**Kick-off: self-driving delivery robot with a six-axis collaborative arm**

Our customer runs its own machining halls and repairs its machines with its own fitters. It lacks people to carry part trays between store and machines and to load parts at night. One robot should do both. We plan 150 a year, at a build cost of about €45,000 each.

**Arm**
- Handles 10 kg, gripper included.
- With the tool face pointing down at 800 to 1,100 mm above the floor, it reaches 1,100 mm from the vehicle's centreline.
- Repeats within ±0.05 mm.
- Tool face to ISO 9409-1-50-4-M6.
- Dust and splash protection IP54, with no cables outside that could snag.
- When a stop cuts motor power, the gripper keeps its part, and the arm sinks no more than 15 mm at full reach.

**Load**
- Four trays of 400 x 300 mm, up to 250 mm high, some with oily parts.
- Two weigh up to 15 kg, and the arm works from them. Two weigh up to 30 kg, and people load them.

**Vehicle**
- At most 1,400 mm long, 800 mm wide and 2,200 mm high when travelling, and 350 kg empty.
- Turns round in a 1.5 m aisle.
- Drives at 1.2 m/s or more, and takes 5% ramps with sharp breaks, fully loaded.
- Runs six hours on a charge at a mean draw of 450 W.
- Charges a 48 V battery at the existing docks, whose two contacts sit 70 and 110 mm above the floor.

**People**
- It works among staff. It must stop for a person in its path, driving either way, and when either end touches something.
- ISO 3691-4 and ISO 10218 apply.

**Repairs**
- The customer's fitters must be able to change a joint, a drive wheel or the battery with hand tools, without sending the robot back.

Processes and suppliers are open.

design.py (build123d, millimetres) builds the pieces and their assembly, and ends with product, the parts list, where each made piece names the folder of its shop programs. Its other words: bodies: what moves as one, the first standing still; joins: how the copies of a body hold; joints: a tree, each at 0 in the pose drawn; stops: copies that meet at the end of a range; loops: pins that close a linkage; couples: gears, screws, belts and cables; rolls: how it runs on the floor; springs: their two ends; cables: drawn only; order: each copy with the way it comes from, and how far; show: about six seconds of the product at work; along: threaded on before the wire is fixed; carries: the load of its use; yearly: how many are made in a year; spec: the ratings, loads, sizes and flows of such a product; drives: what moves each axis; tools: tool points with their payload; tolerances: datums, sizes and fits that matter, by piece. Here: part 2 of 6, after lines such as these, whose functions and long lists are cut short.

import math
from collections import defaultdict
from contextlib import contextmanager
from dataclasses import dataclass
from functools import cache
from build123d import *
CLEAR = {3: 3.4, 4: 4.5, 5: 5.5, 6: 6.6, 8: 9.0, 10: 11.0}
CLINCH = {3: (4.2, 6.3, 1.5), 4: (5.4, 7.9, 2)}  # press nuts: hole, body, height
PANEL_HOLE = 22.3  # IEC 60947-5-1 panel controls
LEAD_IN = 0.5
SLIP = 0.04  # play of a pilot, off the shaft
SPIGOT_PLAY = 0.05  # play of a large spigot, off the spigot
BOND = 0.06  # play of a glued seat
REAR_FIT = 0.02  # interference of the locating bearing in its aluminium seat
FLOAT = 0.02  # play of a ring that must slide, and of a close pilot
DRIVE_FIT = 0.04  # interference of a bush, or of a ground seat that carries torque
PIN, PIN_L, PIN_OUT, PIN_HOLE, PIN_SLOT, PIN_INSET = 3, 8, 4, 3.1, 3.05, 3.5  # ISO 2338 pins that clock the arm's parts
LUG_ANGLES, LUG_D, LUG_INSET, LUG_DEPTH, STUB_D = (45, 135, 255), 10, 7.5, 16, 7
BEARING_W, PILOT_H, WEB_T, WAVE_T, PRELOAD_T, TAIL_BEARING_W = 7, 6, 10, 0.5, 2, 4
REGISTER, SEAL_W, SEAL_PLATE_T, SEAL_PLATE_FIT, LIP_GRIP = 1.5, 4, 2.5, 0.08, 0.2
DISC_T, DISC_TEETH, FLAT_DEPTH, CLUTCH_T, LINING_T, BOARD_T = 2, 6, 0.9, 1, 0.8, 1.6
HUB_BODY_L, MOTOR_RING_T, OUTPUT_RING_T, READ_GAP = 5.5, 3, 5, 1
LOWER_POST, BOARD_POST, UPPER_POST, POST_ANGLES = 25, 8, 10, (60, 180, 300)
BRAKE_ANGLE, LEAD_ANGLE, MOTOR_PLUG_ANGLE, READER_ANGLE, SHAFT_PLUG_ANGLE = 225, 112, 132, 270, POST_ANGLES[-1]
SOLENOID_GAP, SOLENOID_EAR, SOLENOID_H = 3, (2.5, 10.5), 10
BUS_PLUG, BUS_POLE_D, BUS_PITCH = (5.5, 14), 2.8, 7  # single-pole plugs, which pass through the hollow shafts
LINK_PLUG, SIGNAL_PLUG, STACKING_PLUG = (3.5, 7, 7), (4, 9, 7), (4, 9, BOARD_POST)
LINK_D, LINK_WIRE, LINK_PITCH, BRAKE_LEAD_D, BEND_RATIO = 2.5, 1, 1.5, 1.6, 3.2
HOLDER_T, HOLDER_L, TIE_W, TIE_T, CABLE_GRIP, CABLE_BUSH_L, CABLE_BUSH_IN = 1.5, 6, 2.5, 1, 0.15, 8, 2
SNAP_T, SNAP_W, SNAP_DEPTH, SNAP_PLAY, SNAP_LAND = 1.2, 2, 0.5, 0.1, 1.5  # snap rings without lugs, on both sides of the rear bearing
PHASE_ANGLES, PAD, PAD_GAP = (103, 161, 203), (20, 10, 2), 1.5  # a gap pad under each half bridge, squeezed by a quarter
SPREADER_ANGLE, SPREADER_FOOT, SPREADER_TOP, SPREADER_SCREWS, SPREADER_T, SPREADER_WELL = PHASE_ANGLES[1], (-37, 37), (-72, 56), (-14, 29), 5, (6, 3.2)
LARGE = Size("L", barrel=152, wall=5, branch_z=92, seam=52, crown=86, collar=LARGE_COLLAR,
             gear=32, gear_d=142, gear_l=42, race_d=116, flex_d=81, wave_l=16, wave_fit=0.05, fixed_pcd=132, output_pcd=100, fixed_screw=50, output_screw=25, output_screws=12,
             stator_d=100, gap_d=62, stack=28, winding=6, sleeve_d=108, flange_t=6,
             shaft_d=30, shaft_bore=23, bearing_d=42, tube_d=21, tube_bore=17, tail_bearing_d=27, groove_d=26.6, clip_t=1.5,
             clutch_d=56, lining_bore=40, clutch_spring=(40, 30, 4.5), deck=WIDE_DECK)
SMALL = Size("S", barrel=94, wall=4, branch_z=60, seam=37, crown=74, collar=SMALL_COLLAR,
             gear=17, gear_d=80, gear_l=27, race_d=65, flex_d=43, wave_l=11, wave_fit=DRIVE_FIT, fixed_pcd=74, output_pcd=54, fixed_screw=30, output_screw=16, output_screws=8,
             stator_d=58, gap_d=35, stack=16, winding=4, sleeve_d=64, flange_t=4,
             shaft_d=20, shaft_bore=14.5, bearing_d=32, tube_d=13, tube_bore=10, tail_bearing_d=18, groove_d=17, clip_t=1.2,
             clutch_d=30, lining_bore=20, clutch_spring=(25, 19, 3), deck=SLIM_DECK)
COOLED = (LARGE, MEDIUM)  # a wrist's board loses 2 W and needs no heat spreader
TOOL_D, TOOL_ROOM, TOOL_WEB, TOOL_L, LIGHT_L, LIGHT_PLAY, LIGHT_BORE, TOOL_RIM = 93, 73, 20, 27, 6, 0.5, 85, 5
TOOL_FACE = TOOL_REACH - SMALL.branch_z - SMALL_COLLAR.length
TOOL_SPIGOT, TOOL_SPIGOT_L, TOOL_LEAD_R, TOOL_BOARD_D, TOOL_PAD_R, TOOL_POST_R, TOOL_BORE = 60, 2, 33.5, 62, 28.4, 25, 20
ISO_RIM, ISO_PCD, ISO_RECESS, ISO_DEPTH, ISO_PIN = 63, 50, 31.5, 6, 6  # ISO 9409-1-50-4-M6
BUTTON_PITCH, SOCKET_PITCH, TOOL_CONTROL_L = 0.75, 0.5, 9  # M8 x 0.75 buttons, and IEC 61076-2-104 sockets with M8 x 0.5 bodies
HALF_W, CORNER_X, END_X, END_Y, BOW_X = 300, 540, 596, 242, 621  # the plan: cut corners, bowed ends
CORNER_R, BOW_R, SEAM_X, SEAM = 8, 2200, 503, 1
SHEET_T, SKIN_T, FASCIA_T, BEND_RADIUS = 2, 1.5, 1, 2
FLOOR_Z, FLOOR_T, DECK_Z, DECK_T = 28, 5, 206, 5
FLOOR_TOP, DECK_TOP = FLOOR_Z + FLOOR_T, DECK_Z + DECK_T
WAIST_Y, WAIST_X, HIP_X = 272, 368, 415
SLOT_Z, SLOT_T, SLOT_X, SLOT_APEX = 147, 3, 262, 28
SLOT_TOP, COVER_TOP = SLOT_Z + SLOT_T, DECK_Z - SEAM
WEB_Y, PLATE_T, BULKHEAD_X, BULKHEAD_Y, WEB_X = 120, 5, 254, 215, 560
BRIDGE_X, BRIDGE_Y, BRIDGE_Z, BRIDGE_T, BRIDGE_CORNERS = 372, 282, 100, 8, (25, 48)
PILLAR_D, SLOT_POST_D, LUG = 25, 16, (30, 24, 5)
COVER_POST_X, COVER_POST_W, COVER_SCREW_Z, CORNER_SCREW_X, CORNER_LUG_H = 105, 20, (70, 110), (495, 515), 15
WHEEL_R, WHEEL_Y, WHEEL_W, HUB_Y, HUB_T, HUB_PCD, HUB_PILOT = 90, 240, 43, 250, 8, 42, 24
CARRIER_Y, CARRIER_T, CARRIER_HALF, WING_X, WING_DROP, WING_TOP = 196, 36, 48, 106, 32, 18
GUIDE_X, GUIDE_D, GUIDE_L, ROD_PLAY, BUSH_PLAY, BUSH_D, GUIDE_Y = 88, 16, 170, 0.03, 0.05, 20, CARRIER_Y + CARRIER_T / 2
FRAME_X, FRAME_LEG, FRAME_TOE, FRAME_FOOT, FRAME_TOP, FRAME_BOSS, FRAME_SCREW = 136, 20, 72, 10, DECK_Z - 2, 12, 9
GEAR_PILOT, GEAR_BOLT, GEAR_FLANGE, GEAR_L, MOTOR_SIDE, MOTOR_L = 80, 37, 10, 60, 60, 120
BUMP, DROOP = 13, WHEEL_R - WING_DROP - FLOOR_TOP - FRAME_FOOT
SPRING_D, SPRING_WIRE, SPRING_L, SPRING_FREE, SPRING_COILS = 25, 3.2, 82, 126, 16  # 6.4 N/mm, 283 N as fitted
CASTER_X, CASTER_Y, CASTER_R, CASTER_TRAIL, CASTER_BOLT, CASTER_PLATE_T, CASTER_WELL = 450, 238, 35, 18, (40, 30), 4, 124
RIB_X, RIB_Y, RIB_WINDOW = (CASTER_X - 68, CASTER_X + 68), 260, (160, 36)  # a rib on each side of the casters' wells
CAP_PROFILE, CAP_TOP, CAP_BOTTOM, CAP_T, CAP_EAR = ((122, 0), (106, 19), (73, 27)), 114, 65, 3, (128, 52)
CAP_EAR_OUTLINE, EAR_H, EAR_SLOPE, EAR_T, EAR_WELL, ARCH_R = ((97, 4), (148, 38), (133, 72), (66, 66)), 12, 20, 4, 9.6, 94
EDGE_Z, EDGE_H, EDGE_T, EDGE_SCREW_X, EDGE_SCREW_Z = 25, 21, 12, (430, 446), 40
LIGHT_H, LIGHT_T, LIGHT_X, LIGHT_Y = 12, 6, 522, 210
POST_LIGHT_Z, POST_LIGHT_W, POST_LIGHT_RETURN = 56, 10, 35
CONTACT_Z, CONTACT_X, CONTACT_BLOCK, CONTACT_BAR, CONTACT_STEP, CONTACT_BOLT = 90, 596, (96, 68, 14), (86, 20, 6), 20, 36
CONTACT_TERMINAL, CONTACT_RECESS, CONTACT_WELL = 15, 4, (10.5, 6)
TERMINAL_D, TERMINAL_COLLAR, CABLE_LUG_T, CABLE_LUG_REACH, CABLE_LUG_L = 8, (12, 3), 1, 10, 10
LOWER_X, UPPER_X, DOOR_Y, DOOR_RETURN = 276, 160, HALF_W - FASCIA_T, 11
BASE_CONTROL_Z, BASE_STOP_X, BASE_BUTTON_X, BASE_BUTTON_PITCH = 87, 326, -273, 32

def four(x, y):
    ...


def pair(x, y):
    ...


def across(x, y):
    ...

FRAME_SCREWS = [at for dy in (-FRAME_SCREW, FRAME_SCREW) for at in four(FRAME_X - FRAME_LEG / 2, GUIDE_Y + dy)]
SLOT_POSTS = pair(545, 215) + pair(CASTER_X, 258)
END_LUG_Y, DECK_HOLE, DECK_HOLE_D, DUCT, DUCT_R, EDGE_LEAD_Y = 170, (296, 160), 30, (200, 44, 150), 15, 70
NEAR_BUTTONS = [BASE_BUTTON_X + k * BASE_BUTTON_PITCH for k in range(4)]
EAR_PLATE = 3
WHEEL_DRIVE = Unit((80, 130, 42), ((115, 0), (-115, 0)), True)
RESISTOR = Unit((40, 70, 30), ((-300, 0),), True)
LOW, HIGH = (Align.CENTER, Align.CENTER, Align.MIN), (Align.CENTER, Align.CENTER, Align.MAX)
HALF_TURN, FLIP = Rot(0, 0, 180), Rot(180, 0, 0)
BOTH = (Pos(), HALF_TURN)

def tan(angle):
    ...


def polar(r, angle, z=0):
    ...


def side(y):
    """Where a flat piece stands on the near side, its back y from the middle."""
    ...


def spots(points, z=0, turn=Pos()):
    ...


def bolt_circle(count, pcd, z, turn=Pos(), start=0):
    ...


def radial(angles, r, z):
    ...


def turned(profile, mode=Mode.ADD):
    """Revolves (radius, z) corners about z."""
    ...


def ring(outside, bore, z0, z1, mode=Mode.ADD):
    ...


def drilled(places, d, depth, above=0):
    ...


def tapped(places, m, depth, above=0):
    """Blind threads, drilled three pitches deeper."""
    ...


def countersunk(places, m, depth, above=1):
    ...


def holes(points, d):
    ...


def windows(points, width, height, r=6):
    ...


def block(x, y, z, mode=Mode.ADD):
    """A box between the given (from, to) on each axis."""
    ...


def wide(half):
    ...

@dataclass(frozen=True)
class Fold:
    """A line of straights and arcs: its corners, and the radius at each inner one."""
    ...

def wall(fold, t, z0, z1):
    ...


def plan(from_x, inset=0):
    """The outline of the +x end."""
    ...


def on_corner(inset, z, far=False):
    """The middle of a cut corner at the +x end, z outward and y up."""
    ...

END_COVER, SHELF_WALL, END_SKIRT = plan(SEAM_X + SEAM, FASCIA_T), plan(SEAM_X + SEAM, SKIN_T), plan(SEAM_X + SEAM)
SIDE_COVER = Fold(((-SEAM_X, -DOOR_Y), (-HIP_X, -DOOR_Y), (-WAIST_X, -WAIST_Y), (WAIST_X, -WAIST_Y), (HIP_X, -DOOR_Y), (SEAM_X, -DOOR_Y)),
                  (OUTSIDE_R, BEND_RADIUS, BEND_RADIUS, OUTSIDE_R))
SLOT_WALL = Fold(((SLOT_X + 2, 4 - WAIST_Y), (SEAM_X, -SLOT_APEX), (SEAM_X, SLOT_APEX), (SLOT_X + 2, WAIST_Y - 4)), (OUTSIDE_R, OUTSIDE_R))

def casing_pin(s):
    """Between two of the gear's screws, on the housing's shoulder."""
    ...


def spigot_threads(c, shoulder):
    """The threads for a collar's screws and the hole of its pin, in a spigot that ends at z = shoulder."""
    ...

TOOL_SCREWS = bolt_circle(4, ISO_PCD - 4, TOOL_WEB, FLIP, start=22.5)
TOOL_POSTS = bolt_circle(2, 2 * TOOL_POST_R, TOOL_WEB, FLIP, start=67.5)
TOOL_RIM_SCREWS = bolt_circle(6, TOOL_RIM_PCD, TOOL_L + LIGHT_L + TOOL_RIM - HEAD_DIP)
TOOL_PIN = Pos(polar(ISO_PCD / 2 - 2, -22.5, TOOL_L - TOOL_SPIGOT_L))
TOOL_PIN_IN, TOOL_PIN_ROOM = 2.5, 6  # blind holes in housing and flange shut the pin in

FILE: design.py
def tool_plate_profile():
    spigot, back, face = (TOOL_SPIGOT - SPIGOT_PLAY) / 2, TOOL_L + LIGHT_L + LIGHT_PLAY, TOOL_L + LIGHT_L + TOOL_RIM
    return [(TOOL_BORE / 2, TOOL_L - TOOL_SPIGOT_L), (spigot - LEAD_IN, TOOL_L - TOOL_SPIGOT_L), (spigot, TOOL_L - TOOL_SPIGOT_L + LEAD_IN),
            (spigot, back - 1), (LIGHT_BORE / 2 - 0.2, back - 1), (LIGHT_BORE / 2 - 0.2, back),
            (TOOL_D / 2, back), (TOOL_D / 2, face - 1.5), (TOOL_D / 2 - 1.5, face), (ISO_RIM / 2, face),
            (ISO_RIM / 2, TOOL_FACE - LEAD_IN), (ISO_RIM / 2 - LEAD_IN, TOOL_FACE),
            (ISO_RECESS / 2 + LEAD_IN, TOOL_FACE), (ISO_RECESS / 2, TOOL_FACE - LEAD_IN),
            (ISO_RECESS / 2, TOOL_FACE - ISO_DEPTH), (TOOL_BORE / 2, TOOL_FACE - ISO_DEPTH)]


ISO_PIN_AT = Pos(-ISO_PCD / 2, 0, TOOL_FACE)


def make_tool_flange():
    with BuildPart() as plate:
        turned(tool_plate_profile())
        tapped(bolt_circle(4, ISO_PCD, TOOL_FACE, start=45), 6, 9)
        drilled([ISO_PIN_AT], ISO_PIN, 7)
        countersunk(TOOL_RIM_SCREWS, 3, TOOL_RIM + 1)
        drilled([TOOL_PIN * FLIP], PIN_HOLE, TOOL_PIN_ROOM)
        tapped([at * Pos(0, 0, TOOL_WEB + TOOL_SPIGOT_L - TOOL_L) for at in TOOL_SCREWS], 5, 9)
    return plate.part


def make_tool_plug():
    """Shuts the flange's bore; it is drawn uncompressed."""
    with BuildPart() as plug:
        Cylinder(TOOL_BORE / 2 + 0.3, 4, align=HIGH)
    return plug.part


def make_light_ring():
    with BuildPart() as light:
        with BuildSketch():
            Circle(TOOL_D / 2)
            Circle(LIGHT_BORE / 2, mode=Mode.SUBTRACT)
        extrude(amount=LIGHT_L)
    return light.part


def make_tool_board():
    with BuildPart() as board:
        with BuildSketch():
            Circle(TOOL_BOARD_D / 2)
            holes([(at.position.X, at.position.Y) for at in TOOL_POSTS], 3.2)
        extrude(amount=BOARD_T)
    return board.part


# ---------------------------------------------------------------- arm: inside a joint
def deck_posts(d, z=0):
    return [Pos(polar(d.post_r, a, z)) for a in POST_ANGLES]


def solenoid_at(s):
    return Rot(0, 0, BRAKE_ANGLE) * Pos(s.deck.disc_r + SOLENOID_GAP, 0, s.back_z)


def plug_places(s):
    """The middles of the sockets on a drive board whose underside is z = 0: x radial, z away from the board."""
    d, top = s.deck, lambda r, angle: Rot(0, 0, angle) * Pos(r, 0, BOARD_T)
    return {"shaft": top(d.plug_r, SHAFT_PLUG_ANGLE), "branch": top(d.inlet_r, 0), "motor": top(d.lead_r, MOTOR_PLUG_ANGLE),
            "brake": top(d.disc_r + 9, BRAKE_ANGLE), "encoder": Rot(0, 0, READER_ANGLE) * Pos(s.ring_d / 2 + 4, 0, 0) * FLIP}


def seal_plate_z(s):
    return s.gear_l - REGISTER + SEAL_PLATE_T


def casing_profile(s):
    """Its spigot centres it in the gear's outer ring, and the seal plate shuts its mouth. The boss on its back is the rear bearing's shoulder."""
    flange, seat, shoulder = (s.gear_d - SLIP) / 2, (s.bearing_d - REAR_FIT) / 2, s.stack_z + s.stack
    spigot, mouth, front = (s.race_d - FLOAT) / 2, s.stator_d / 2 + 1, s.gear_l - REGISTER
    boss, lip, stop = s.bearing_d / 2 + 2, s.bearing_d / 2 - 1.5, s.rear_z + BEARING_W
    return [(mouth + 0.3, front), (spigot - 0.3, front), (spigot, front + 0.3), (spigot, s.gear_l),
            (flange, s.gear_l), (flange, s.seat_z - LEAD_IN), (flange - LEAD_IN, s.seat_z),
            (s.sleeve_d / 2, s.seat_z), (s.sleeve_d / 2, s.back_z - LEAD_IN), (s.sleeve_d / 2 - LEAD_IN, s.back_z),
            (boss, s.back_z), (boss, stop + SNAP_LAND), (lip, stop + SNAP_LAND), (lip, stop),
            (seat, stop), (seat, s.web_z + LEAD_IN), (seat + LEAD_IN, s.web_z),
            (s.stator_d / 2 - 1, s.web_z), (s.stator_d / 2 - 1, shoulder), (s.stator_d / 2, shoulder),
            (s.stator_d / 2, seal_plate_z(s) + 0.3), (s.stator_d / 2 + 0.3, seal_plate_z(s)), (mouth, seal_plate_z(s)), (mouth, front + 0.3)]


def bore_groove(s):
    """Root diameter, from, to: for the snap ring in front of the rear bearing's outer ring."""
    return s.bearing_d + 2 * SNAP_DEPTH, s.rear_z - SNAP_T - SNAP_PLAY, s.rear_z


def journal_groove(s):
    """Root diameter, from, to: for the snap ring behind its inner ring."""
    return s.shaft_d - 2 * SNAP_DEPTH, s.rear_z + BEARING_W, s.rear_z + BEARING_W + SNAP_T + SNAP_PLAY


def spreader_at(s):
    return Rot(0, 0, SPREADER_ANGLE) * Pos(0, 0, s.back_z)


def spreader_screws(s, z=0):
    return [Pos(polar(s.sleeve_d / 2 - 3, a, z)) for a in SPREADER_SCREWS]


def casing_threads(s):
    """In its back: for the posts, the brake and the heat spreader."""
    return (deck_posts(s.deck, s.back_z) + [solenoid_at(s) * at for at in spots(pair(*SOLENOID_EAR))]
            + [spreader_at(s) * at for at in spreader_screws(s)] * (s in COOLED))


def make_motor_casing(s):
    with BuildPart() as casing:
        turned(casing_profile(s))
        root, z0, z1 = bore_groove(s)
        ring(root, 0, z0, z1, Mode.SUBTRACT)
        drilled(bolt_circle(s.screws, s.fixed_pcd, s.seat_z), CLEAR[s.screw], s.flange_t)
        drilled([casing_pin(s)], PIN, s.flange_t)
        tapped(casing_threads(s), 3, 6)
        drilled([Pos(polar(s.deck.lead_r, LEAD_ANGLE, s.back_z))], s.deck.lead_hole, WEB_T)
    return casing.part


def arc_band(inner, outer, span):
    with BuildSketch() as band:
        Circle(outer)
        Circle(inner, mode=Mode.SUBTRACT)
        Polygon((0, 0), *[polar(2 * outer, a)[:2] for a in (span[0], 0, span[1])], align=None, mode=Mode.INTERSECT)
        fillet([v for v in band.vertices() if abs(v.Y) > 1], 1.5)
    return band.sketch


def spreader_foot(s):
    """Outside the encoder reader, between the motor's leads and the brake."""
    return arc_band(s.deck.post_r + 4.7, s.spreader_r - 0.5, SPREADER_FOOT)


def spreader_top(s):
    return arc_band(s.spreader_r - PAD[0] - 1, s.spreader_r, SPREADER_TOP)


def spreader_reliefs(s):
    """The rooms for a standoff and for the motor plug's pins."""
    d = s.deck
    with BuildSketch() as reliefs:
        with PolarLocations(d.post_r, 1, POST_ANGLES[1] - SPREADER_ANGLE):
            Circle(3.75)
        with PolarLocations(d.lead_r, 1, MOTOR_PLUG_ANGLE - SPREADER_ANGLE):
            SlotCenterToCenter(2 * d.pole_pitch, 6, rotation=90)
    return reliefs.sketch


def make_heat_spreader(s):
    """Leads the power stage's heat into the motor casing, on which it stands in thermal paste, and so to the housing."""
    with BuildPart() as spreader:
        extrude(spreader_foot(s), s.spreader_h)
        extrude(Pos(0, 0, s.spreader_h) * spreader_top(s), -SPREADER_T)
        extrude(Pos(0, 0, s.spreader_h) * spreader_reliefs(s), -SPREADER_T, mode=Mode.SUBTRACT)
        drilled(spreader_screws(s, s.spreader_h), CLEAR[3], s.spreader_h)
        drilled(spreader_screws(s, s.spreader_h), *SPREADER_WELL)
    return spreader.part


def make_gap_pad():
    """It is drawn uncompressed."""
    with BuildPart() as pad:
        Box(*PAD, align=LOW)
    return pad.part


def seal_z(s):
    return seal_plate_z(s) - 1.5 - SEAL_W


def seal_plate_profile(s):
    rim, seat, front, back = (s.stator_d + 2 + SEAL_PLATE_FIT) / 2, (s.seal_d + 7) / 2, seal_z(s), seal_plate_z(s)
    return [(seat + LEAD_IN, front), (seat + 2.5, front), (seat + 2.5, back - SEAL_PLATE_T), (rim, back - SEAL_PLATE_T), (rim, back - 0.3), (rim - 0.3, back),
            (s.seal_d / 2 + 1, back), (s.seal_d / 2 + 1, front + SEAL_W), (seat, front + SEAL_W), (seat, front + LEAD_IN)]


def make_seal_plate(s):
    """Keeps the gear's grease out of the motor; its hub stands in the flexspline's cup."""
    with BuildPart() as plate:
        turned(seal_plate_profile(s))
    return plate.part


def make_shaft_seal(s):
    """Its open side faces the grease; the lip is drawn into the shaft."""
    lip, rim = s.seal_d / 2 - LIP_GRIP, (s.seal_d + 7 + DRIVE_FIT) / 2
    with BuildPart() as seal:
        turned([(rim, 0), (rim, SEAL_W), (lip + 1, SEAL_W), (lip, 1), (lip + 0.9, 0.5), (lip + 1.8, SEAL_W - 1), (rim - 1, SEAL_W - 1), (rim - 1, 0)])
    return seal.part


def input_shaft_profile(s):
    r, nose, tail, wave_end = s.shaft_d / 2, PILOT_H - BEARING_W, s.shaft_end, PILOT_H + 1 + s.wave_l
    journal, wave, land = s.journal_d / 2, s.wave_seat_d / 2, s.seal_d / 2
    return [(s.shaft_bore / 2, nose), (r - LEAD_IN, nose), (journal, nose + LEAD_IN), (journal, PILOT_H),
            (r + 1 - LEAD_IN, PILOT_H), (wave, PILOT_H + LEAD_IN), (wave, wave_end), (land - LEAD_IN, wave_end), (land, wave_end + 1.5),
            (land, s.stack_z), (r + 1.5, s.stack_z), (r + 1.5, s.rear_z - 0.3), (r + 1.2, s.rear_z),
            (journal, s.rear_z), (journal, s.clutch_z - LEAD_IN), (r - 0.3, s.clutch_z), (r - 1, s.clutch_z),
            (r - 1, tail - 0.3), (r - 1.3, tail), (s.shaft_bore / 2, tail)]


def clip_groove(s):
    """Root diameter, from, to: DIN 471. The clutch's spring holds the clip against the far flank."""
    return s.groove_d, s.clip_z - 0.1, s.clip_z + s.clip_t


def make_input_shaft(s):
    with BuildPart() as shaft:
        turned(input_shaft_profile(s))
        ring(s.shaft_d, *clip_groove(s), Mode.SUBTRACT)
        ring(s.wave_d, *journal_groove(s), Mode.SUBTRACT)
        for sign in (1, -1):  # two flats drive the clutch washers and the encoder hub
            block(wide(s.shaft_d), (sign * s.flat_y, sign * s.shaft_d), (s.clutch_z, s.reader_z), Mode.SUBTRACT)
    return shaft.part


def encoder_hub_profile(s):
    bore, body, seat, ring_seat = (s.shaft_d - 2 + SLIP) / 2, s.shaft_d / 2 + 3, (s.tail_bearing_d + FLOAT) / 2, (s.ring_seat_d - BOND) / 2
    front, back = s.ring_seat_z - HUB_BODY_L, s.tail_bearing_z + TAIL_BEARING_W
    return [(bore + 0.3, front), (body, front), (body, s.ring_seat_z), (ring_seat, s.ring_seat_z), (ring_seat, back - 0.3), (ring_seat - 0.3, back),
            (seat + 0.3, back), (seat, back - 0.3), (seat, s.tail_bearing_z), (seat - 1.2, s.tail_bearing_z), (seat - 1.2, s.shaft_end),
            (bore, s.shaft_end), (bore, front + 0.3)]


def hub_screw(s, r):
    """The set screw's axis, over one of the shaft's flats."""
    return radial([90], r, s.ring_seat_z - HUB_BODY_L / 2)[0]


def make_encoder_hub(s):
    """Carries the motor's encoder ring, and the sealed bearing that steadies the output shaft and shuts the gap round it.
    That bearing's outer ring is bonded in with retaining compound, because the warm hub grows away from it."""
    with BuildPart() as hub:
        turned(encoder_hub_profile(s))
        drilled([hub_screw(s, s.shaft_d / 2 + 3)], 3, 5)
    return hub.part


def ring_screw(r):
    return radial([180], r, OUTPUT_RING_T / 2)[0]


def make_output_ring(s):
    with BuildPart() as part:
        ring(s.ring_d, s.tail_d, 0, OUTPUT_RING_T)
        drilled([ring_screw(s.ring_d / 2)], 3, (s.ring_d - s.tail_d) / 2 + 1)
    return part.part


def output_flange_profile(s):
    """The nose bearing's outer ring floats in it, on a wave spring."""
    rim, pilot, seat, tube = (s.collar.bore - SPIGOT_PLAY) / 2, (s.pilot_d - FLOAT) / 2, (s.bearing_d + FLOAT) / 2, s.tube_d / 2
    front, floor = -s.collar.length, PILOT_H - BEARING_W - PRELOAD_T
    return [(tube + 2.2, front), (rim - LEAD_IN, front), (rim, front + LEAD_IN), (rim, 0), (pilot, 0), (pilot, PILOT_H - LEAD_IN),
            (pilot - LEAD_IN, PILOT_H), (seat + LEAD_IN, PILOT_H), (seat, PILOT_H - LEAD_IN),
            (seat, floor), (tube, floor), (tube, front + 1.8), (tube + 0.3, front + 1.5), (tube + 2.2, front + 1.5)]


def output_screws(s, z, turn=Pos()):
    """Clear of the spigot's radial threads."""
    return bolt_circle(s.output_screws, s.output_pcd, z, turn, start=0 if s.output_screws == s.screws else 180 / s.output_screws)


O_RING = 1.5


def seal_groove(s):
    """Root diameter, from, to: the O-ring is squeezed by a fifth."""
    return s.pilot_d - 1.6 * O_RING, 2, 4


def make_output_flange(s):
    with BuildPart() as flange:
        turned(output_flange_profile(s))
        ring(s.pilot_d, *seal_groove(s), Mode.SUBTRACT)
        drilled(output_screws(s, 0), CLEAR[s.screw], s.collar.length)
        spigot_threads(s.collar, -s.collar.length)
    return flange.part


def output_shaft_profile(s):
    """Pressed into the flange at its head, and carried by the tail bearing."""
    r, front, floor = s.tube_d / 2, -s.collar.length, PILOT_H - BEARING_W - PRELOAD_T
    seat, tail = r + DRIVE_FIT / 2, (s.tail_d - FLOAT) / 2
    return [(s.tube_bore / 2 + 1, front), (r + 2, front), (r + 2, front + 1.5), (seat, front + 1.5), (seat, floor), (r - 0.2, floor + 1),
            (r - 0.2, s.shaft_end - 1), (tail, s.shaft_end), (tail, s.tail_z - 0.3),
            (tail - 0.3, s.tail_z), (s.tube_bore / 2, s.tail_z), (s.tube_bore / 2, front + 1)]


def make_output_shaft(s):
    with BuildPart() as shaft:
        turned(output_shaft_profile(s))
    return shaft.part


def make_clutch_washer(s):
    """Keyed to the shaft: one with a lining on each side of the brake disc, and one under the circlip."""
    with BuildSketch() as bore:
        Circle(s.shaft_d / 2 - 0.9)
        Rectangle(s.shaft_d, 2 * s.flat_y + 0.2, mode=Mode.INTERSECT)
    with BuildPart() as washer:
        with BuildSketch():
            Circle(s.clutch_d / 2)
            add(bore.sketch, mode=Mode.SUBTRACT)
        extrude(amount=CLUTCH_T)
    return washer.part


def make_shaft_liner(s):
    """Keeps the harness off the edge of the hollow shaft."""
    with BuildPart() as liner:
        ring(s.tube_bore, s.tube_bore - 1, -8, 0)
        ring(s.tube_d, s.tube_bore - 1, 0, 1)
    return liner.part


def make_brake_disc(s):
    """Between linings (friction 0.35) it slips at 4.4, 2 and 0.7 N m: the gear's peak torque, and 1.7 times the most that it holds.
    J1 holds no weight: its lighter spring lets it slip at 1.3 N m, 136 at the joint, which is less than the tyres and the wheel brakes hold."""
    r = s.deck.disc_r
    with BuildPart() as disc:
        with BuildSketch():
            Circle(r)
            with PolarLocations(r + 1, DISC_TEETH):
                RectangleRounded(11, 0.65 * r, 1.5, mode=Mode.SUBTRACT)
            Circle(s.shaft_d / 2 - 0.9, mode=Mode.SUBTRACT)
        extrude(amount=DISC_T)
    return disc.part


def board_notches(s):
    """The smaller boards clear the cap's lugs, and the wrist's lets the bus and its plugs by."""
    return [polar(s.lug_r, a)[:2] for a in LUG_ANGLES] * (s is not LARGE) + [(s.deck.board / 2, 0)] * (s is SMALL)


def make_drive_board(s):
    d, plugs = s.deck, plug_places(s)
    poles = lambda name, across: [(p.X, p.Y) for v in across for p in [(plugs[name] * Pos(0, v)).position]]
    with BuildPart() as board:
        with BuildSketch():
            Circle(d.board / 2)
            Circle(s.tube_d / 2 + 1.5, mode=Mode.SUBTRACT)
            holes([polar(d.post_r, a)[:2] for a in POST_ANGLES], 3.2)
            holes(poles("shaft", wide(BUS_PITCH)) + poles("branch", wide(BUS_PITCH)), BUS_POLE_D)
            holes(poles("motor", d.poles), d.pole_d)
            if board_notches(s):
                holes(board_notches(s), LUG_D + 2)
        extrude(amount=BOARD_T)
    return board.part


def race(s, play):
    """The V of the crossed roller track."""
    r, z = s.race_d / 2 + play, (s.head_z + s.gear_l - 4.5) / 2
    return [(r, z - 3), (r + 2, z), (r, z + 3)]


def make_flexspline(s):
    """The fixed part of the gear unit: hat, flexing cup and the main bearing's outer ring."""
    inner, cup, recess = s.race_d / 2 + 0.05, s.flex_d / 2, s.gear_l - REGISTER - 0.5
    with BuildPart() as part:
        turned([(inner, s.head_z), *race(s, 0.05), (inner, recess - 1.2), (cup, recess - 1.2), (cup, PILOT_H + 1), (cup - 0.8, PILOT_H + 1),
                (cup - 0.8, recess), (s.race_d / 2, recess), (s.race_d / 2, s.gear_l), ((s.gear_d - SLIP) / 2, s.gear_l), ((s.gear_d - SLIP) / 2, s.head_z)])
        drilled(bolt_circle(s.screws, s.fixed_pcd, s.gear_l), CLEAR[s.screw], s.gear_l)
    return part.part


def make_circular_spline(s):
    """The output of the gear unit: rigid ring and the main bearing's inner ring."""
    teeth, mesh_end = s.flex_d / 2 + 0.05, PILOT_H + 1 + s.wave_l
    with BuildPart() as part:
        turned([(s.pilot_d / 2 + LEAD_IN, 0), (s.race_d / 2, 0), *race(s, 0), (s.race_d / 2, s.gear_l - 4.5),
                (teeth + 1.5, s.gear_l - 4.5), (teeth + 1.5, mesh_end), (teeth, mesh_end),
                (teeth, PILOT_H + 1), (s.pilot_d / 2, PILOT_H + 1), (s.pilot_d / 2, LEAD_IN)])
        drilled(output_screws(s, 0, FLIP), s.screw, 2.5 * s.screw)
    return part.part


def make_wave_generator(s):
    with BuildPart() as part:
        ring(s.flex_d - 1.7, s.wave_d, PILOT_H + 1, PILOT_H + 1 + s.wave_l)
        ring(s.flex_d - 5, s.flex_d - 10, PILOT_H + s.wave_l - 1, PILOT_H + 1 + s.wave_l, Mode.SUBTRACT)
    return part.part


def make_stator(s):
    with BuildPart() as stator:
        ring(s.stator_d - BOND, s.gap_d + 1, s.stack_z, s.stack_z + s.stack)
        ring(s.stator_d - 4, s.gap_d + 2, s.stack_z - s.winding, s.winding_z)
    return stator.part


def make_ring(outside, bore, height):
    """Rotors, bearing rings, encoder rings, washers and bushes."""
    with BuildPart() as part:
        ring(outside, bore, 0, height)
    return part.part


def make_circlip(s):
    with BuildPart() as clip:
        ring(s.shaft_d + 3, s.groove_d, 0, s.clip_t)
        block((0, s.shaft_d), wide(1.5), (0, s.clip_t), Mode.SUBTRACT)
    return clip.part


def make_snap_ring(bore):
    with BuildPart() as clip:
        ring(bore + 2 * SNAP_W, bore, 0, SNAP_T)
        block((0, bore), wide(2.5), (0, SNAP_T), Mode.SUBTRACT)
    return clip.part


def make_o_ring(s):
    with BuildPart() as seal:
        Torus(seal_groove(s)[0] / 2 + O_RING / 2, O_RING / 2)
    return seal.part


def make_lead_grommet(d):
    with BuildPart() as grommet:
        ring(d.lead_hole, d.lead_hole - 1.3, -WEB_T, 0)
        ring(d.lead_hole + 1.5, d.lead_hole - 1.3, 0, 1)
    return grommet.part


def make_cable_holder(d):
    """An open saddle that the finished leads are laid on, with a tunnel for the tie. Its foot is z = 0 and its screw the origin."""
    x, top = d.holder_r - d.post_r, d.saddle_h - UPPER_POST
    with BuildPart() as holder:
        block((x, 4), wide(4), (0, HOLDER_T))
        block((x - HOLDER_L / 2, x + HOLDER_L / 2), wide(d.saddle_w / 2), (0, top))
        with Locations((x, 0, top - HOLDER_T)):
            Box(TIE_W + 0.2, d.saddle_w, TIE_T + 0.5, align=HIGH, mode=Mode.SUBTRACT)
        drilled([Pos(0, 0, HOLDER_T)], CLEAR[3], HOLDER_T)
    return holder.part


def make_cable_tie(d, lead):
    """Pulled tight round the saddle, whose top is z = 0, and drawn into the leads on it."""
    with BuildSketch() as loop:
        with Locations((0, -HOLDER_T)):
            Rectangle(d.saddle_w, HOLDER_T + lead - CABLE_GRIP, align=(Align.CENTER, Align.MIN))
        fillet(loop.vertices().group_by(Axis.Y)[-1], lead / 2 - CABLE_GRIP)
    with BuildPart() as tie:
        with BuildSketch(Plane.YZ):
            offset(loop.sketch, TIE_T)
            add(loop.sketch, mode=Mode.SUBTRACT)
        extrude(amount=TIE_W / 2, both=True)
        block(wide(TIE_W / 2 + TIE_T), (d.saddle_w / 2 + TIE_T / 2, d.saddle_w / 2 + 4), (-3, 1))
    return tie.part


def bus_row(core):
    """(place in the row, diameter): a power core on each side of the link."""
    return [(-(core + LINK_D) / 2, core), (0, LINK_D), ((core + LINK_D) / 2, core)]


LINK_ROW = [((k - 1.5) * LINK_PITCH, LINK_WIRE) for k in range(4)]


def make_cable_bush(s, row):
    """Slit rubber that is laid round the finished leads and pushed into the output shaft's mouth; it is drawn uncompressed."""
    with BuildPart() as bush:
        with BuildSketch():
            Circle(s.tube_bore / 2 + 2 * CABLE_GRIP)
            for v, d in row:
                holes([(0, v)], d - 2 * CABLE_GRIP)
            with Locations((0, row[0][0])):
                Rectangle(0.2, s.tube_bore, align=(Align.CENTER, Align.MIN), mode=Mode.SUBTRACT)
        extrude(amount=CABLE_BUSH_L)
    return bush.part


def make_brake_solenoid():
    """Drawn powered: when the current fails its spring moves the pin 4 mm, in between the disc's teeth."""
    with BuildPart() as solenoid:
        with BuildSketch():
            with Locations((SOLENOID_EAR[0] + 0.5, 0)):
                Rectangle(6, 2 * SOLENOID_EAR[1] + 7)
            holes(pair(*SOLENOID_EAR), CLEAR[3])
        extrude(amount=EAR_PLATE)
        block((0, 16), wide(7), (0, SOLENOID_H))
        with Locations(Pos(0, 0, SOLENOID_H / 2) * Rot(0, -90, 0)):
            Cylinder(2, SOLENOID_GAP - 1, align=LOW)
    return solenoid.part


def make_encoder_reader(s):
    with BuildPart() as reader:
        with BuildSketch():
            Circle(s.deck.post_r + 4)
            Circle(s.ring_seat_d / 2 + 1, mode=Mode.SUBTRACT)
            holes([polar(s.deck.post_r, a)[:2] for a in POST_ANGLES], 3.2)
        extrude(amount=BOARD_T)
    return reader.part


STUD_L = 5


def make_standoff(length):
    with BuildPart() as post:
        with BuildSketch():
            RegularPolygon(2.75, 6, major_radius=False)
        extrude(amount=length)
        Cylinder(1.5, STUD_L, align=HIGH)
        drilled([Pos(0, 0, length)], 3, 6)
    return post.part


def make_plug(size):
    """A keyed socket with its plug in it."""
    depth, width, height = size
    with BuildPart() as plug:
        Box(depth, width, height - 2, align=LOW)
        Box(depth - 1, width - 2, height, align=LOW)
        block((depth / 2 - 1, depth / 2), wide(1), (2, height), Mode.SUBTRACT)
    return plug.part


def make_angled_plug():
    """The link's plug in a socket that lies on the board; its wires leave along +x."""
    height, width, length = LINK_PLUG
    with BuildPart() as plug:
        block((-length / 2, length / 2 - 2), wide(width / 2 + 0.5), (0, height))
        block(wide(length / 2), wide(width / 2), (0.5, height - 0.5))
    return plug.part


def make_bus_plug():
    """An insulated single-pole socket with its plug in it; plus and minus are of opposite gender."""
    d, height = BUS_PLUG
    with BuildPart() as plug:
        Cylinder(d / 2, height - 3, align=LOW)
        Cylinder(d / 2 - 0.4, height, align=LOW)
    return plug.part


def make_tool_control(head, height, bore=0):
    """A button or an M8 socket in the tool housing's wall; the seal under its head lies on a spot face."""
    with BuildPart() as control:
        turned([(0, -TOOL_CONTROL_L), (4, -TOOL_CONTROL_L), (4, 0), (head / 2, 0), (head / 2, height - 1), (head / 2 - 1, height), (0, height)])
        if bore:
            drilled([Pos(0, 0, height)], bore, height)
    return control.part


# ---------------------------------------------------------------- chassis
def make_floor_plate():
    rim = plan(HIP_X, 4).closed((WAIST_X, WAIST_Y - 3), (0, WAIST_Y - 3), (0, 3 - WAIST_Y), (WAIST_X, 3 - WAIST_Y))
    with BuildPart() as plate:
        with BuildSketch():
            add([turn * rim for turn in BOTH])
            windows(pair(0, WHEEL_Y + 24), 168, 60)
            windows(pair(0, WHEEL_Y - 16), 2 * CARRIER_HALF + 28, 60)
            holes(four(CASTER_X, CASTER_Y), CASTER_WELL)
            windows(four(CASTER_X, HALF_W), CASTER_WELL / 2, 40)
            windows(across(CASTER_X + 10, 0), 170, 170, 20)
            holes(FRAME_SCREWS, CLEAR[8])
            holes(WHEEL_DRIVE.screws + RESISTOR.screws, 4)
        extrude(amount=FLOOR_T)
    return plate.part


HALVING_Z, RIB_Z = (FLOOR_TOP + DECK_Z) / 2, (FLOOR_TOP + BRIDGE_Z) / 2


def make_web():
    half = [(WEB_X, FLOOR_TOP), (WEB_X, BRIDGE_Z), (BRIDGE_X - 2, BRIDGE_Z), (BRIDGE_X - 2, DECK_Z)]
    with BuildPart() as web:
        with BuildSketch():
            Polygon(*half, *[(-x, z) for x, z in reversed(half)], align=None)
            windows([(0, WHEEL_R)], MOTOR_SIDE + 30, MOTOR_SIDE + 40, 10)
            windows(across(150, HALVING_Z + 10), 110, 90, 20)
            with Locations(*across(BULKHEAD_X, DECK_Z)):
                Rectangle(PLATE_T + 0.3, 2 * (DECK_Z - HALVING_Z), mode=Mode.SUBTRACT)
            with Locations(*[at for x in RIB_X for at in across(x, BRIDGE_Z)]):
                Rectangle(PLATE_T + 0.3, 2 * (BRIDGE_Z - RIB_Z), mode=Mode.SUBTRACT)
        extrude(amount=PLATE_T)
    return web.part


def make_bulkhead():
    with BuildPart() as bulkhead:
        with BuildSketch():
            with Locations((0, HALVING_Z)):
                Rectangle(2 * BULKHEAD_Y, DECK_Z - FLOOR_TOP)
            windows([(0, HALVING_Z)], 180, 110, 20)
            with Locations(*across(WEB_Y, FLOOR_TOP)):
                Rectangle(PLATE_T + 0.3, 2 * (HALVING_Z - FLOOR_TOP), mode=Mode.SUBTRACT)
        extrude(amount=PLATE_T)
    return bulkhead.part


def make_caster_rib():
    """Runs through both webs from caster to caster: with the bridge and the floor plate it makes a beam, so that no web is bent across its thickness."""
    with BuildPart() as rib:
        with BuildSketch():
            with Locations((0, RIB_Z)):
                Rectangle(2 * RIB_Y, BRIDGE_Z - FLOOR_TOP)
            windows([(0, RIB_Z)], *RIB_WINDOW, 12)
            with Locations(*across(WEB_Y, FLOOR_TOP)):
                Rectangle(PLATE_T + 0.3, 2 * (RIB_Z - FLOOR_TOP), mode=Mode.SUBTRACT)
        extrude(amount=PLATE_T)
    return rib.part


def make_caster_bridge():
    with BuildPart() as bridge:
        with BuildSketch() as outline:
            with Locations(((BRIDGE_X + WEB_X) / 2, 0)):
                Rectangle(WEB_X - BRIDGE_X, 2 * BRIDGE_Y)
            for k, corner in zip((0, -1), BRIDGE_CORNERS):
                chamfer(outline.vertices().group_by(Axis.X)[k], corner)
            fillet(outline.vertices(), 12)
            windows([((BRIDGE_X + WEB_X) / 2, 0)], 80, 160, 20)
            holes([(x + dx, y + dy) for x, y in pair(CASTER_X, CASTER_Y) for dx, dy in four(*CASTER_BOLT)], 8)
        extrude(amount=BRIDGE_T)
    return bridge.part


def make_pillar(d, length, m):
    """Round bar with a thread in its top."""
    with BuildPart() as pillar:
        Cylinder(d / 2, length, align=LOW)
        tapped([Pos(0, 0, length)], m, 2.5 * m)
    return pillar.part


def make_contact_bracket():
    with BuildPart() as bracket:
        with BuildSketch():
            with Locations((0, FLOOR_TOP)):
                Rectangle(CONTACT_BLOCK[0] + 10, CONTACT_Z + CONTACT_BLOCK[1] / 2 + 10 - FLOOR_TOP, align=(Align.CENTER, Align.MIN))
            windows([(0, CONTACT_Z)], 2 * CONTACT_TERMINAL + 20, 2 * CONTACT_STEP + 20)
            holes(across(CONTACT_BOLT, CONTACT_Z), 5)
        extrude(amount=PLATE_T)
    return bracket.part


def make_cover_lug():
    with BuildPart() as lug:
        with BuildSketch():
            Rectangle(*LUG[:2])
        extrude(amount=LUG[2])
    return lug.part


def make_cover_post():
    """Stands beside the wheel; the wheel cap hides its screws."""
    with BuildPart() as post:
        with BuildSketch():
            with Locations((0, FLOOR_TOP)):
                Rectangle(COVER_POST_W, COVER_SCREW_Z[1] + 10 - FLOOR_TOP, align=(Align.CENTER, Align.MIN))
            holes([(0, z) for z in COVER_SCREW_Z], 4)
        extrude(amount=PLATE_T)
    return post.part


CORNER_LUG_X, CORNER_PITCH = sum(CORNER_SCREW_X) / 2, CORNER_SCREW_X[1] - CORNER_SCREW_X[0]


def make_corner_lug():
    """Backs the seam between a side cover and an end cover; the safety edge hides its screws."""
    with BuildPart() as lug:
        with BuildSketch():
            with Locations((0, FLOOR_TOP)):
                Rectangle(CORNER_PITCH + 16, CORNER_LUG_H, align=(Align.CENTER, Align.MIN))
            holes(across(CORNER_PITCH / 2, EDGE_SCREW_Z), 4)
        extrude(amount=PLATE_T)
    return lug.part


# ---------------------------------------------------------------- running gear
CARRIER_OUTLINE = ((CARRIER_HALF, -CARRIER_HALF), (CARRIER_HALF + 8, -WING_DROP), (WING_X, -WING_DROP),
                   (WING_X, WING_TOP), (CARRIER_HALF, WING_TOP), (CARRIER_HALF, CARRIER_HALF))
CARRIER_R = 9


def make_wheel_carrier():
    """Its axle is z; the bushes' bores run along y."""
    with BuildPart() as carrier:
        with BuildSketch() as outline:
            Polygon(*CARRIER_OUTLINE, *[(-x, y) for x, y in reversed(CARRIER_OUTLINE)], align=None)
            fillet([v for v in outline.vertices() if abs(v.X) < WING_X], CARRIER_R)
            Circle(GEAR_PILOT / 2, mode=Mode.SUBTRACT)
        extrude(amount=CARRIER_T)
        tapped(spots(four(GEAR_BOLT, GEAR_BOLT), CARRIER_T), 6, 17)
        drilled(spots(across(GUIDE_X, WING_TOP), CARRIER_T / 2, Rot(-90, 0, 0)), BUSH_D, WING_TOP + WING_DROP)
    return carrier.part


SPRING_Z = WHEEL_R + WING_TOP
FRAME_THREADS = [Pos(x, FLOOR_TOP, y - CARRIER_Y) * Rot(90, 0, 0) for x, y in FRAME_SCREWS if y > 0]

def make_guide_frame():
    """Holds both ends of both rods in bores that are reamed in one set-up, so that the slide owes nothing to the weldments; y is up.
    Its feet and its boss stop the carrier."""
    inside, seat, bump = FRAME_X - FRAME_LEG, SPRING_Z + SPRING_L, WHEEL_R + CARRIER_HALF + BUMP
    half = [(FRAME_BOSS, bump), (GUIDE_X - SPRING_D, seat), (inside, seat), (inside, FLOOR_TOP + FRAME_FOOT), (FRAME_TOE, FLOOR_TOP + FRAME_FOOT),
            (FRAME_TOE, FLOOR_TOP), (FRAME_X, FLOOR_TOP), (FRAME_X, FRAME_TOP)]
    with BuildPart() as frame:
        with BuildSketch() as outline:
            Polygon(*half, *[(-x, y) for x, y in reversed(half)], align=None)
            fillet([v for v in outline.vertices() if abs(v.X) == inside or v.Y == seat], CARRIER_R)
        extrude(amount=CARRIER_T)
        drilled(spots(across(GUIDE_X, FRAME_TOP), CARRIER_T / 2, Rot(-90, 0, 0)), GUIDE_D, FRAME_TOP)
        tapped(FRAME_THREADS, 8, 17)
    return frame.part


def make_gearbox():
    """It goes through the carrier from outside, and its flange lies on the carrier's outer face; the wheel is toward +z."""
    with BuildPart() as case:
        with BuildSketch(Plane.XY.offset(CARRIER_T)):
            RectangleRounded(2 * CARRIER_HALF - 2, 2 * CARRIER_HALF - 2, 8)
            holes(four(GEAR_BOLT, GEAR_BOLT), CLEAR[6])
        extrude(amount=GEAR_FLANGE)
        ring(GEAR_PILOT - 1, 0, -GEAR_L, 0)
        ring(GEAR_PILOT - SLIP, 0, 0, CARRIER_T)
        ring(50.1, 0, 0, CARRIER_T + GEAR_FLANGE, Mode.SUBTRACT)
    return case.part


def make_wheel_motor():
    with BuildPart() as motor:
        with BuildSketch(Plane.XY.offset(-GEAR_L)) as frame:
            Rectangle(MOTOR_SIDE, MOTOR_SIDE)
            chamfer(frame.vertices(), 7)
        extrude(amount=25 - MOTOR_L)
        ring(MOTOR_SIDE - 4, 0, -GEAR_L - MOTOR_L, 25 - GEAR_L - MOTOR_L)
    return motor.part


HUB_Z = HUB_Y - CARRIER_Y


def make_gearbox_output():
    with BuildPart() as output:
        turned([(0, 0.5), (25, 0.5), (25, CARRIER_T + GEAR_FLANGE + 2), (28, CARRIER_T + GEAR_FLANGE + 2), (28, HUB_Z), ((HUB_PILOT - SLIP) / 2, HUB_Z),
                ((HUB_PILOT - SLIP) / 2, HUB_Z + 4), (0, HUB_Z + 4)])
        drilled(bolt_circle(6, HUB_PCD, HUB_Z), 6, 14)
    return output.part


def make_wheel_hub():
    rim, z0, z1 = WHEEL_R - 14, WHEEL_Y - CARRIER_Y, WHEEL_Y + WHEEL_W - CARRIER_Y
    with BuildPart() as hub:
        turned([(HUB_PILOT / 2, HUB_Z), (rim - 6, HUB_Z), (rim - 5, z0), (rim, z0), (rim, z1), (rim - 5, z1),
                (rim - 7, HUB_Z + HUB_T), (HUB_PILOT / 2, HUB_Z + HUB_T)])
        drilled(bolt_circle(6, HUB_PCD, HUB_Z + HUB_T), CLEAR[6], HUB_T)
    return hub.part


def make_tyre():
    with BuildPart() as tyre:
        ring(2 * WHEEL_R, 2 * WHEEL_R - 28, WHEEL_Y - CARRIER_Y, WHEEL_Y + WHEEL_W - CARRIER_Y)
        fillet(tyre.edges().filter_by(GeomType.CIRCLE).sort_by(SortBy.RADIUS)[-2:], 4)
    return tyre.part


def make_caster_plate():
    with BuildPart() as plate:
        with BuildSketch(Plane.XY.offset(BRIDGE_Z)):
            RectangleRounded(2 * CASTER_BOLT[0] + 20, 2 * CASTER_BOLT[1] + 20, 8)
            holes(four(*CASTER_BOLT), CLEAR[8])
        extrude(amount=-CASTER_PLATE_T)
        ring(64, 0, BRIDGE_Z - 16, BRIDGE_Z - CASTER_PLATE_T)
        ring(30.1, 0, BRIDGE_Z - 16, BRIDGE_Z - 6, Mode.SUBTRACT)
    return plate.part


def make_caster_fork():
    crown = BRIDGE_Z - 16
    with BuildPart() as fork:
        with BuildSketch(Plane.XZ.offset(-22)):
            with BuildLine():
                Polyline((-CASTER_TRAIL - 11, CASTER_R - 10), (-CASTER_TRAIL + 10, CASTER_R - 10), (26, crown - 6),
                         (-26, crown - 6), (-CASTER_TRAIL - 11, CASTER_R + 20), close=True)
            make_face()
        extrude(amount=44)
        block(wide(50), wide(17), (0, crown - 6), Mode.SUBTRACT)
        ring(70, 0, crown - 6, crown - 0.1)
        ring(30, 0, crown - 1, BRIDGE_Z - 6.1)
        with Locations(Pos(-CASTER_TRAIL, 0, CASTER_R) * Rot(90, 0, 0)):
            Cylinder(6, 50)
    return fork.part


def make_caster_wheel():
    """Its tread is crowned, so that it swivels without scrubbing."""
    with BuildPart() as wheel:
        with BuildSketch(Plane.XZ):
            with BuildLine():
                rim = ThreePointArc((CASTER_R - 4, -16.8), (CASTER_R, 0), (CASTER_R - 4, 16.8))
                Polyline(rim @ 1, (6.05, 16.8), (6.05, -16.8), rim @ 0)
            make_face()
        revolve(axis=Axis.Z)
    return wheel.part


# ---------------------------------------------------------------- base covers
EDGE_SCREWS = [(sign * x, EDGE_SCREW_Z) for x in EDGE_SCREW_X for sign in (1, -1)]
CAP_SCREWS = [(x, WHEEL_R + z) for x, z in four(*CAP_EAR)]
POST_SCREWS = [(x, z) for x in wide(COVER_POST_X) for z in COVER_SCREW_Z]
BASE_STOPS = across(BASE_STOP_X, BASE_CONTROL_Z)


def through_side(points, d, y):
    drilled([side(y) * at for at in spots(points)], d, SHEET_T)


def make_side_cover(near):
    """The scanners' slots run far round both ends; the two sides differ in their buttons."""
    hand = 1 if near else -1
    with BuildPart() as cover:
        wall(SIDE_COVER, SHEET_T, FLOOR_Z, COVER_TOP)
        for sign in (1, -1):
            block((sign * (SLOT_X - SEAM), sign * 2 * SEAM_X), wide(HALF_W), (SLOT_Z, DECK_Z), Mode.SUBTRACT)
        through_side([(0, WHEEL_R + BUMP)], 2 * ARCH_R, WAIST_Y)
        block(wide(ARCH_R), wide(HALF_W), (0, WHEEL_R + BUMP), Mode.SUBTRACT)
        through_side(BASE_STOPS + [(hand * x, BASE_CONTROL_Z) for x in NEAR_BUTTONS[: 4 if near else 1]], PANEL_HOLE, WAIST_Y)
        through_side(CAP_SCREWS, CLINCH[4][0], WAIST_Y)
        through_side(EDGE_SCREWS, CLINCH[4][0], DOOR_Y)
        through_side(POST_SCREWS, CLEAR[4], WAIST_Y)
        through_side(across(CORNER_SCREW_X[0], EDGE_SCREW_Z), CLEAR[4], DOOR_Y)
    return cover.part


def corner_strip(far):
    """The line of a corner light at the charging end."""
    a, b, c, apex = plan(LIGHT_X, FASCIA_T).corners[:4]
    corners = (a, b, c, (c[0] + (apex[0] - c[0]) * (LIGHT_Y + c[1]) / c[1], -LIGHT_Y))
    return Fold(tuple((x, -y) for x, y in reversed(corners)) if far else corners, END_COVER.radii[:2])


END_COVER_SCREWS = [turn * side(DOOR_Y) * Pos(sign * CORNER_SCREW_X[1], EDGE_SCREW_Z) for turn, sign in zip(BOTH, (1, -1))]


def make_end_cover(charging):
    with BuildPart() as cover:
        wall(END_COVER, SHEET_T, FLOOR_Z, SLOT_Z)
        drilled(END_COVER_SCREWS, CLEAR[4], SHEET_T)
        block((CORNER_X, BOW_X), (EDGE_LEAD_Y - 4, EDGE_LEAD_Y + 4), (EDGE_SCREW_Z - 4, EDGE_SCREW_Z + 4), Mode.SUBTRACT)
        if charging:
            for sign in (1, -1):
                block((LIGHT_X - 0.3, BOW_X), (sign * (LIGHT_Y - 1), sign * HALF_W), (SLOT_Z - LIGHT_H, SLOT_Z), Mode.SUBTRACT)
            block((CORNER_X, BOW_X), wide(CONTACT_BLOCK[0] / 2 + 0.5),
                  (CONTACT_Z - CONTACT_BLOCK[1] / 2 - 0.5, CONTACT_Z + CONTACT_BLOCK[1] / 2 + 0.5), Mode.SUBTRACT)
        else:
            with Locations(*[on_corner(0, POST_LIGHT_Z, far) for far in (False, True)]):
                Box(POST_LIGHT_W + 0.2, SLOT_Z, 10, align=(Align.CENTER, Align.MIN, Align.CENTER), mode=Mode.SUBTRACT)
    return cover.part


def make_slot_floor(charging):
    """The leading end's is notched for the post lights."""
    half = [(WAIST_X, WAIST_Y), (SLOT_X, WAIST_Y), (SLOT_X, WAIST_Y - 14), (SEAM_X - 10, SLOT_APEX - 3)]
    with BuildPart() as plate:
        with BuildSketch():
            add(plan(HIP_X, FASCIA_T).closed(*half, *[(x, -y) for x, y in reversed(half)]))
            holes(SLOT_POSTS, CLEAR[5])
        extrude(amount=SLOT_T)
        if not charging:
            with Locations(*[on_corner(FASCIA_T, 0, far) for far in (False, True)]):
                Box(POST_LIGHT_W + 0.4, 10, 2 * POST_LIGHT_RETURN + 0.6, mode=Mode.SUBTRACT)
    return plate.part


def make_slot_wall():
    with BuildPart() as plate:
        wall(SLOT_WALL, SHEET_T, SLOT_TOP, COVER_TOP)
    return plate.part


def make_corner_light():
    with BuildPart() as light:
        wall(corner_strip(False), LIGHT_T, 0, LIGHT_H)
    return light.part


def make_post_light():
    h = SLOT_TOP - POST_LIGHT_Z
    with BuildPart() as light:
        with BuildSketch():
            Polygon((0, 0), (LIGHT_T, 0), (LIGHT_T, h - LIGHT_T), (POST_LIGHT_RETURN, h - LIGHT_T), (POST_LIGHT_RETURN, h), (0, h), align=None)
        extrude(amount=POST_LIGHT_W)
    return light.part


def wheel_cap_cut(y):
    """A flat across the wheel cap, with draft."""
    return Plane((0, y, 0), z_dir=(0, math.copysign(1, y), tan(3.5)))


def wheel_cap_ears(inset):
    with BuildPart() as ears:
        with BuildSketch():
            for sx, sy in four(1, 1):
                Polygon(*[(sx * x, sy * y) for x, y in CAP_EAR_OUTLINE][:: sx * sy], align=None)
            if inset:
                offset(amount=-inset, kind=Kind.INTERSECTION)
        extrude(amount=EAR_H - inset, taper=EAR_SLOPE)
        split(bisect_by=wheel_cap_cut(inset - CAP_BOTTOM), keep=Keep.BOTTOM)
    return ears.part


def ear_wells():
    """The screws' heads lie at the bottom of these."""
    return [at * Solid.make_cone(EAR_WELL / 2, EAR_WELL / 2 + EAR_H * tan(2), EAR_H) for at in spots(four(*CAP_EAR), EAR_T)]


def wheel_cap_skin():
    with BuildPart() as skin:
        turned([(0, 0), *CAP_PROFILE, (0, CAP_PROFILE[-1][1])])
        for y in (CAP_TOP, -CAP_BOTTOM):
            split(bisect_by=wheel_cap_cut(y), keep=Keep.BOTTOM)
        add(wheel_cap_ears(0))
    return skin.part


def make_wheel_cap():
    """A shallow dish with four hollow ears, cut flat under the deck and open toward the floor."""
    (r0, _), (r1, h1), (r2, h2) = CAP_PROFILE
    with BuildPart() as room:
        turned([(0, 0), (r0 - CAP_T - 1, 0), (r1 - 1.5, h1 - CAP_T), (r2, h2 - CAP_T), (0, h2 - CAP_T)])
        split(bisect_by=wheel_cap_cut(CAP_TOP - CAP_T), keep=Keep.BOTTOM)
        add(wheel_cap_ears(CAP_T))
        with Locations(*four(*CAP_EAR)):
            Cone(EAR_WELL / 2 + 2, EAR_WELL / 2 + 2 + EAR_H * tan(2), EAR_H, align=LOW, mode=Mode.SUBTRACT)
    with BuildPart() as cap:
        add(wheel_cap_skin())
        add(room.part, mode=Mode.SUBTRACT)
        add(ear_wells(), mode=Mode.SUBTRACT)
        drilled(spots(four(*CAP_EAR), EAR_T), CLEAR[4], EAR_T)
    return cap.part


def make_safety_edge():
    line = Fold(plan(HIP_X + 4, FASCIA_T).corners, END_COVER.radii).inset(-EDGE_T)
    with BuildPart() as edge:
        wall(line, EDGE_T, EDGE_Z, EDGE_Z + EDGE_H + 2)
        rims = [e for z in (EDGE_Z, EDGE_Z + EDGE_H + 2)
                for e in edge.edges() if any((e.center() - (Pos(0, 0, z) * o).center()).length < 0.01 for o in line.edges())]
        fillet(rims, 5)
        places = [turn * side(DOOR_Y + EDGE_T) * Pos(sign * x, EDGE_SCREW_Z) for x in EDGE_SCREW_X for turn, sign in zip(BOTH, (1, -1))]
        drilled(places, CLEAR[4], EDGE_T)
        drilled(places, 8.5, EDGE_T - 6)
        block((HIP_X, CORNER_SCREW_X[1] + 5), wide(DOOR_Y + 2.5), (EDGE_SCREW_Z - 4.2, EDGE_SCREW_Z + 4.2), Mode.SUBTRACT)  # the groove of its rail
    return edge.part


TERMINALS, CONTACT_SCREWS = four(CONTACT_TERMINAL, CONTACT_STEP)[::2], four(CONTACT_TERMINAL, CONTACT_STEP)[1::2]


def terminal_profile():
    bore, r, (collar, t), length = CLEAR[4] / 2, TERMINAL_D / 2, TERMINAL_COLLAR, CONTACT_BLOCK[2] - CONTACT_RECESS
    return [(bore, -t), (collar / 2, -t), (collar / 2, 0), (r, 0), (r, length - 0.3), (r - 0.3, length), (bore, length)]


def make_terminal():
    """A copper sleeve through the block: its screw clamps cable lug, sleeve and contact, metal on metal."""
    with BuildPart() as sleeve:
        turned(terminal_profile())
    return sleeve.part


def make_cable_lug():
    with BuildPart() as lug:
        with BuildSketch():
            with Locations((CABLE_LUG_REACH / 2, 0)):
                SlotCenterToCenter(CABLE_LUG_REACH, 10)
            Circle(2.15, mode=Mode.SUBTRACT)
        extrude(amount=CABLE_LUG_T)
        with Locations((CABLE_LUG_REACH, 0, 0)):
            Cylinder(3.5, CABLE_LUG_L, align=LOW)
    return lug.part


def make_contact_block():
    w, h, t = CONTACT_BLOCK
    with BuildPart() as insulator:
        with BuildSketch():
            RectangleRounded(w, h, 3)
        extrude(amount=t)
        with BuildSketch(Plane.XY.offset(t)):
            with Locations(*pair(0, CONTACT_STEP)):
                RectangleRounded(CONTACT_BAR[0] + 0.4, CONTACT_BAR[1] + 0.4, 3.2)
        extrude(amount=-CONTACT_RECESS, mode=Mode.SUBTRACT)
        drilled(spots(CONTACT_SCREWS, t), CLEAR[4], t)
        drilled(spots(TERMINALS, t), TERMINAL_D + 0.2, t)
        drilled(spots(across(CONTACT_BOLT, 0), t), CLEAR[5], t)
        drilled(spots(across(CONTACT_BOLT, 0), t), *CONTACT_WELL)
    return insulator.part


def make_charging_contact():
    with BuildPart() as bar:
        with BuildSketch():
            RectangleRounded(*CONTACT_BAR[:2], 3)
            holes(across(CONTACT_TERMINAL, 0), 4)
        extrude(amount=CONTACT_BAR[2])
    return bar.part
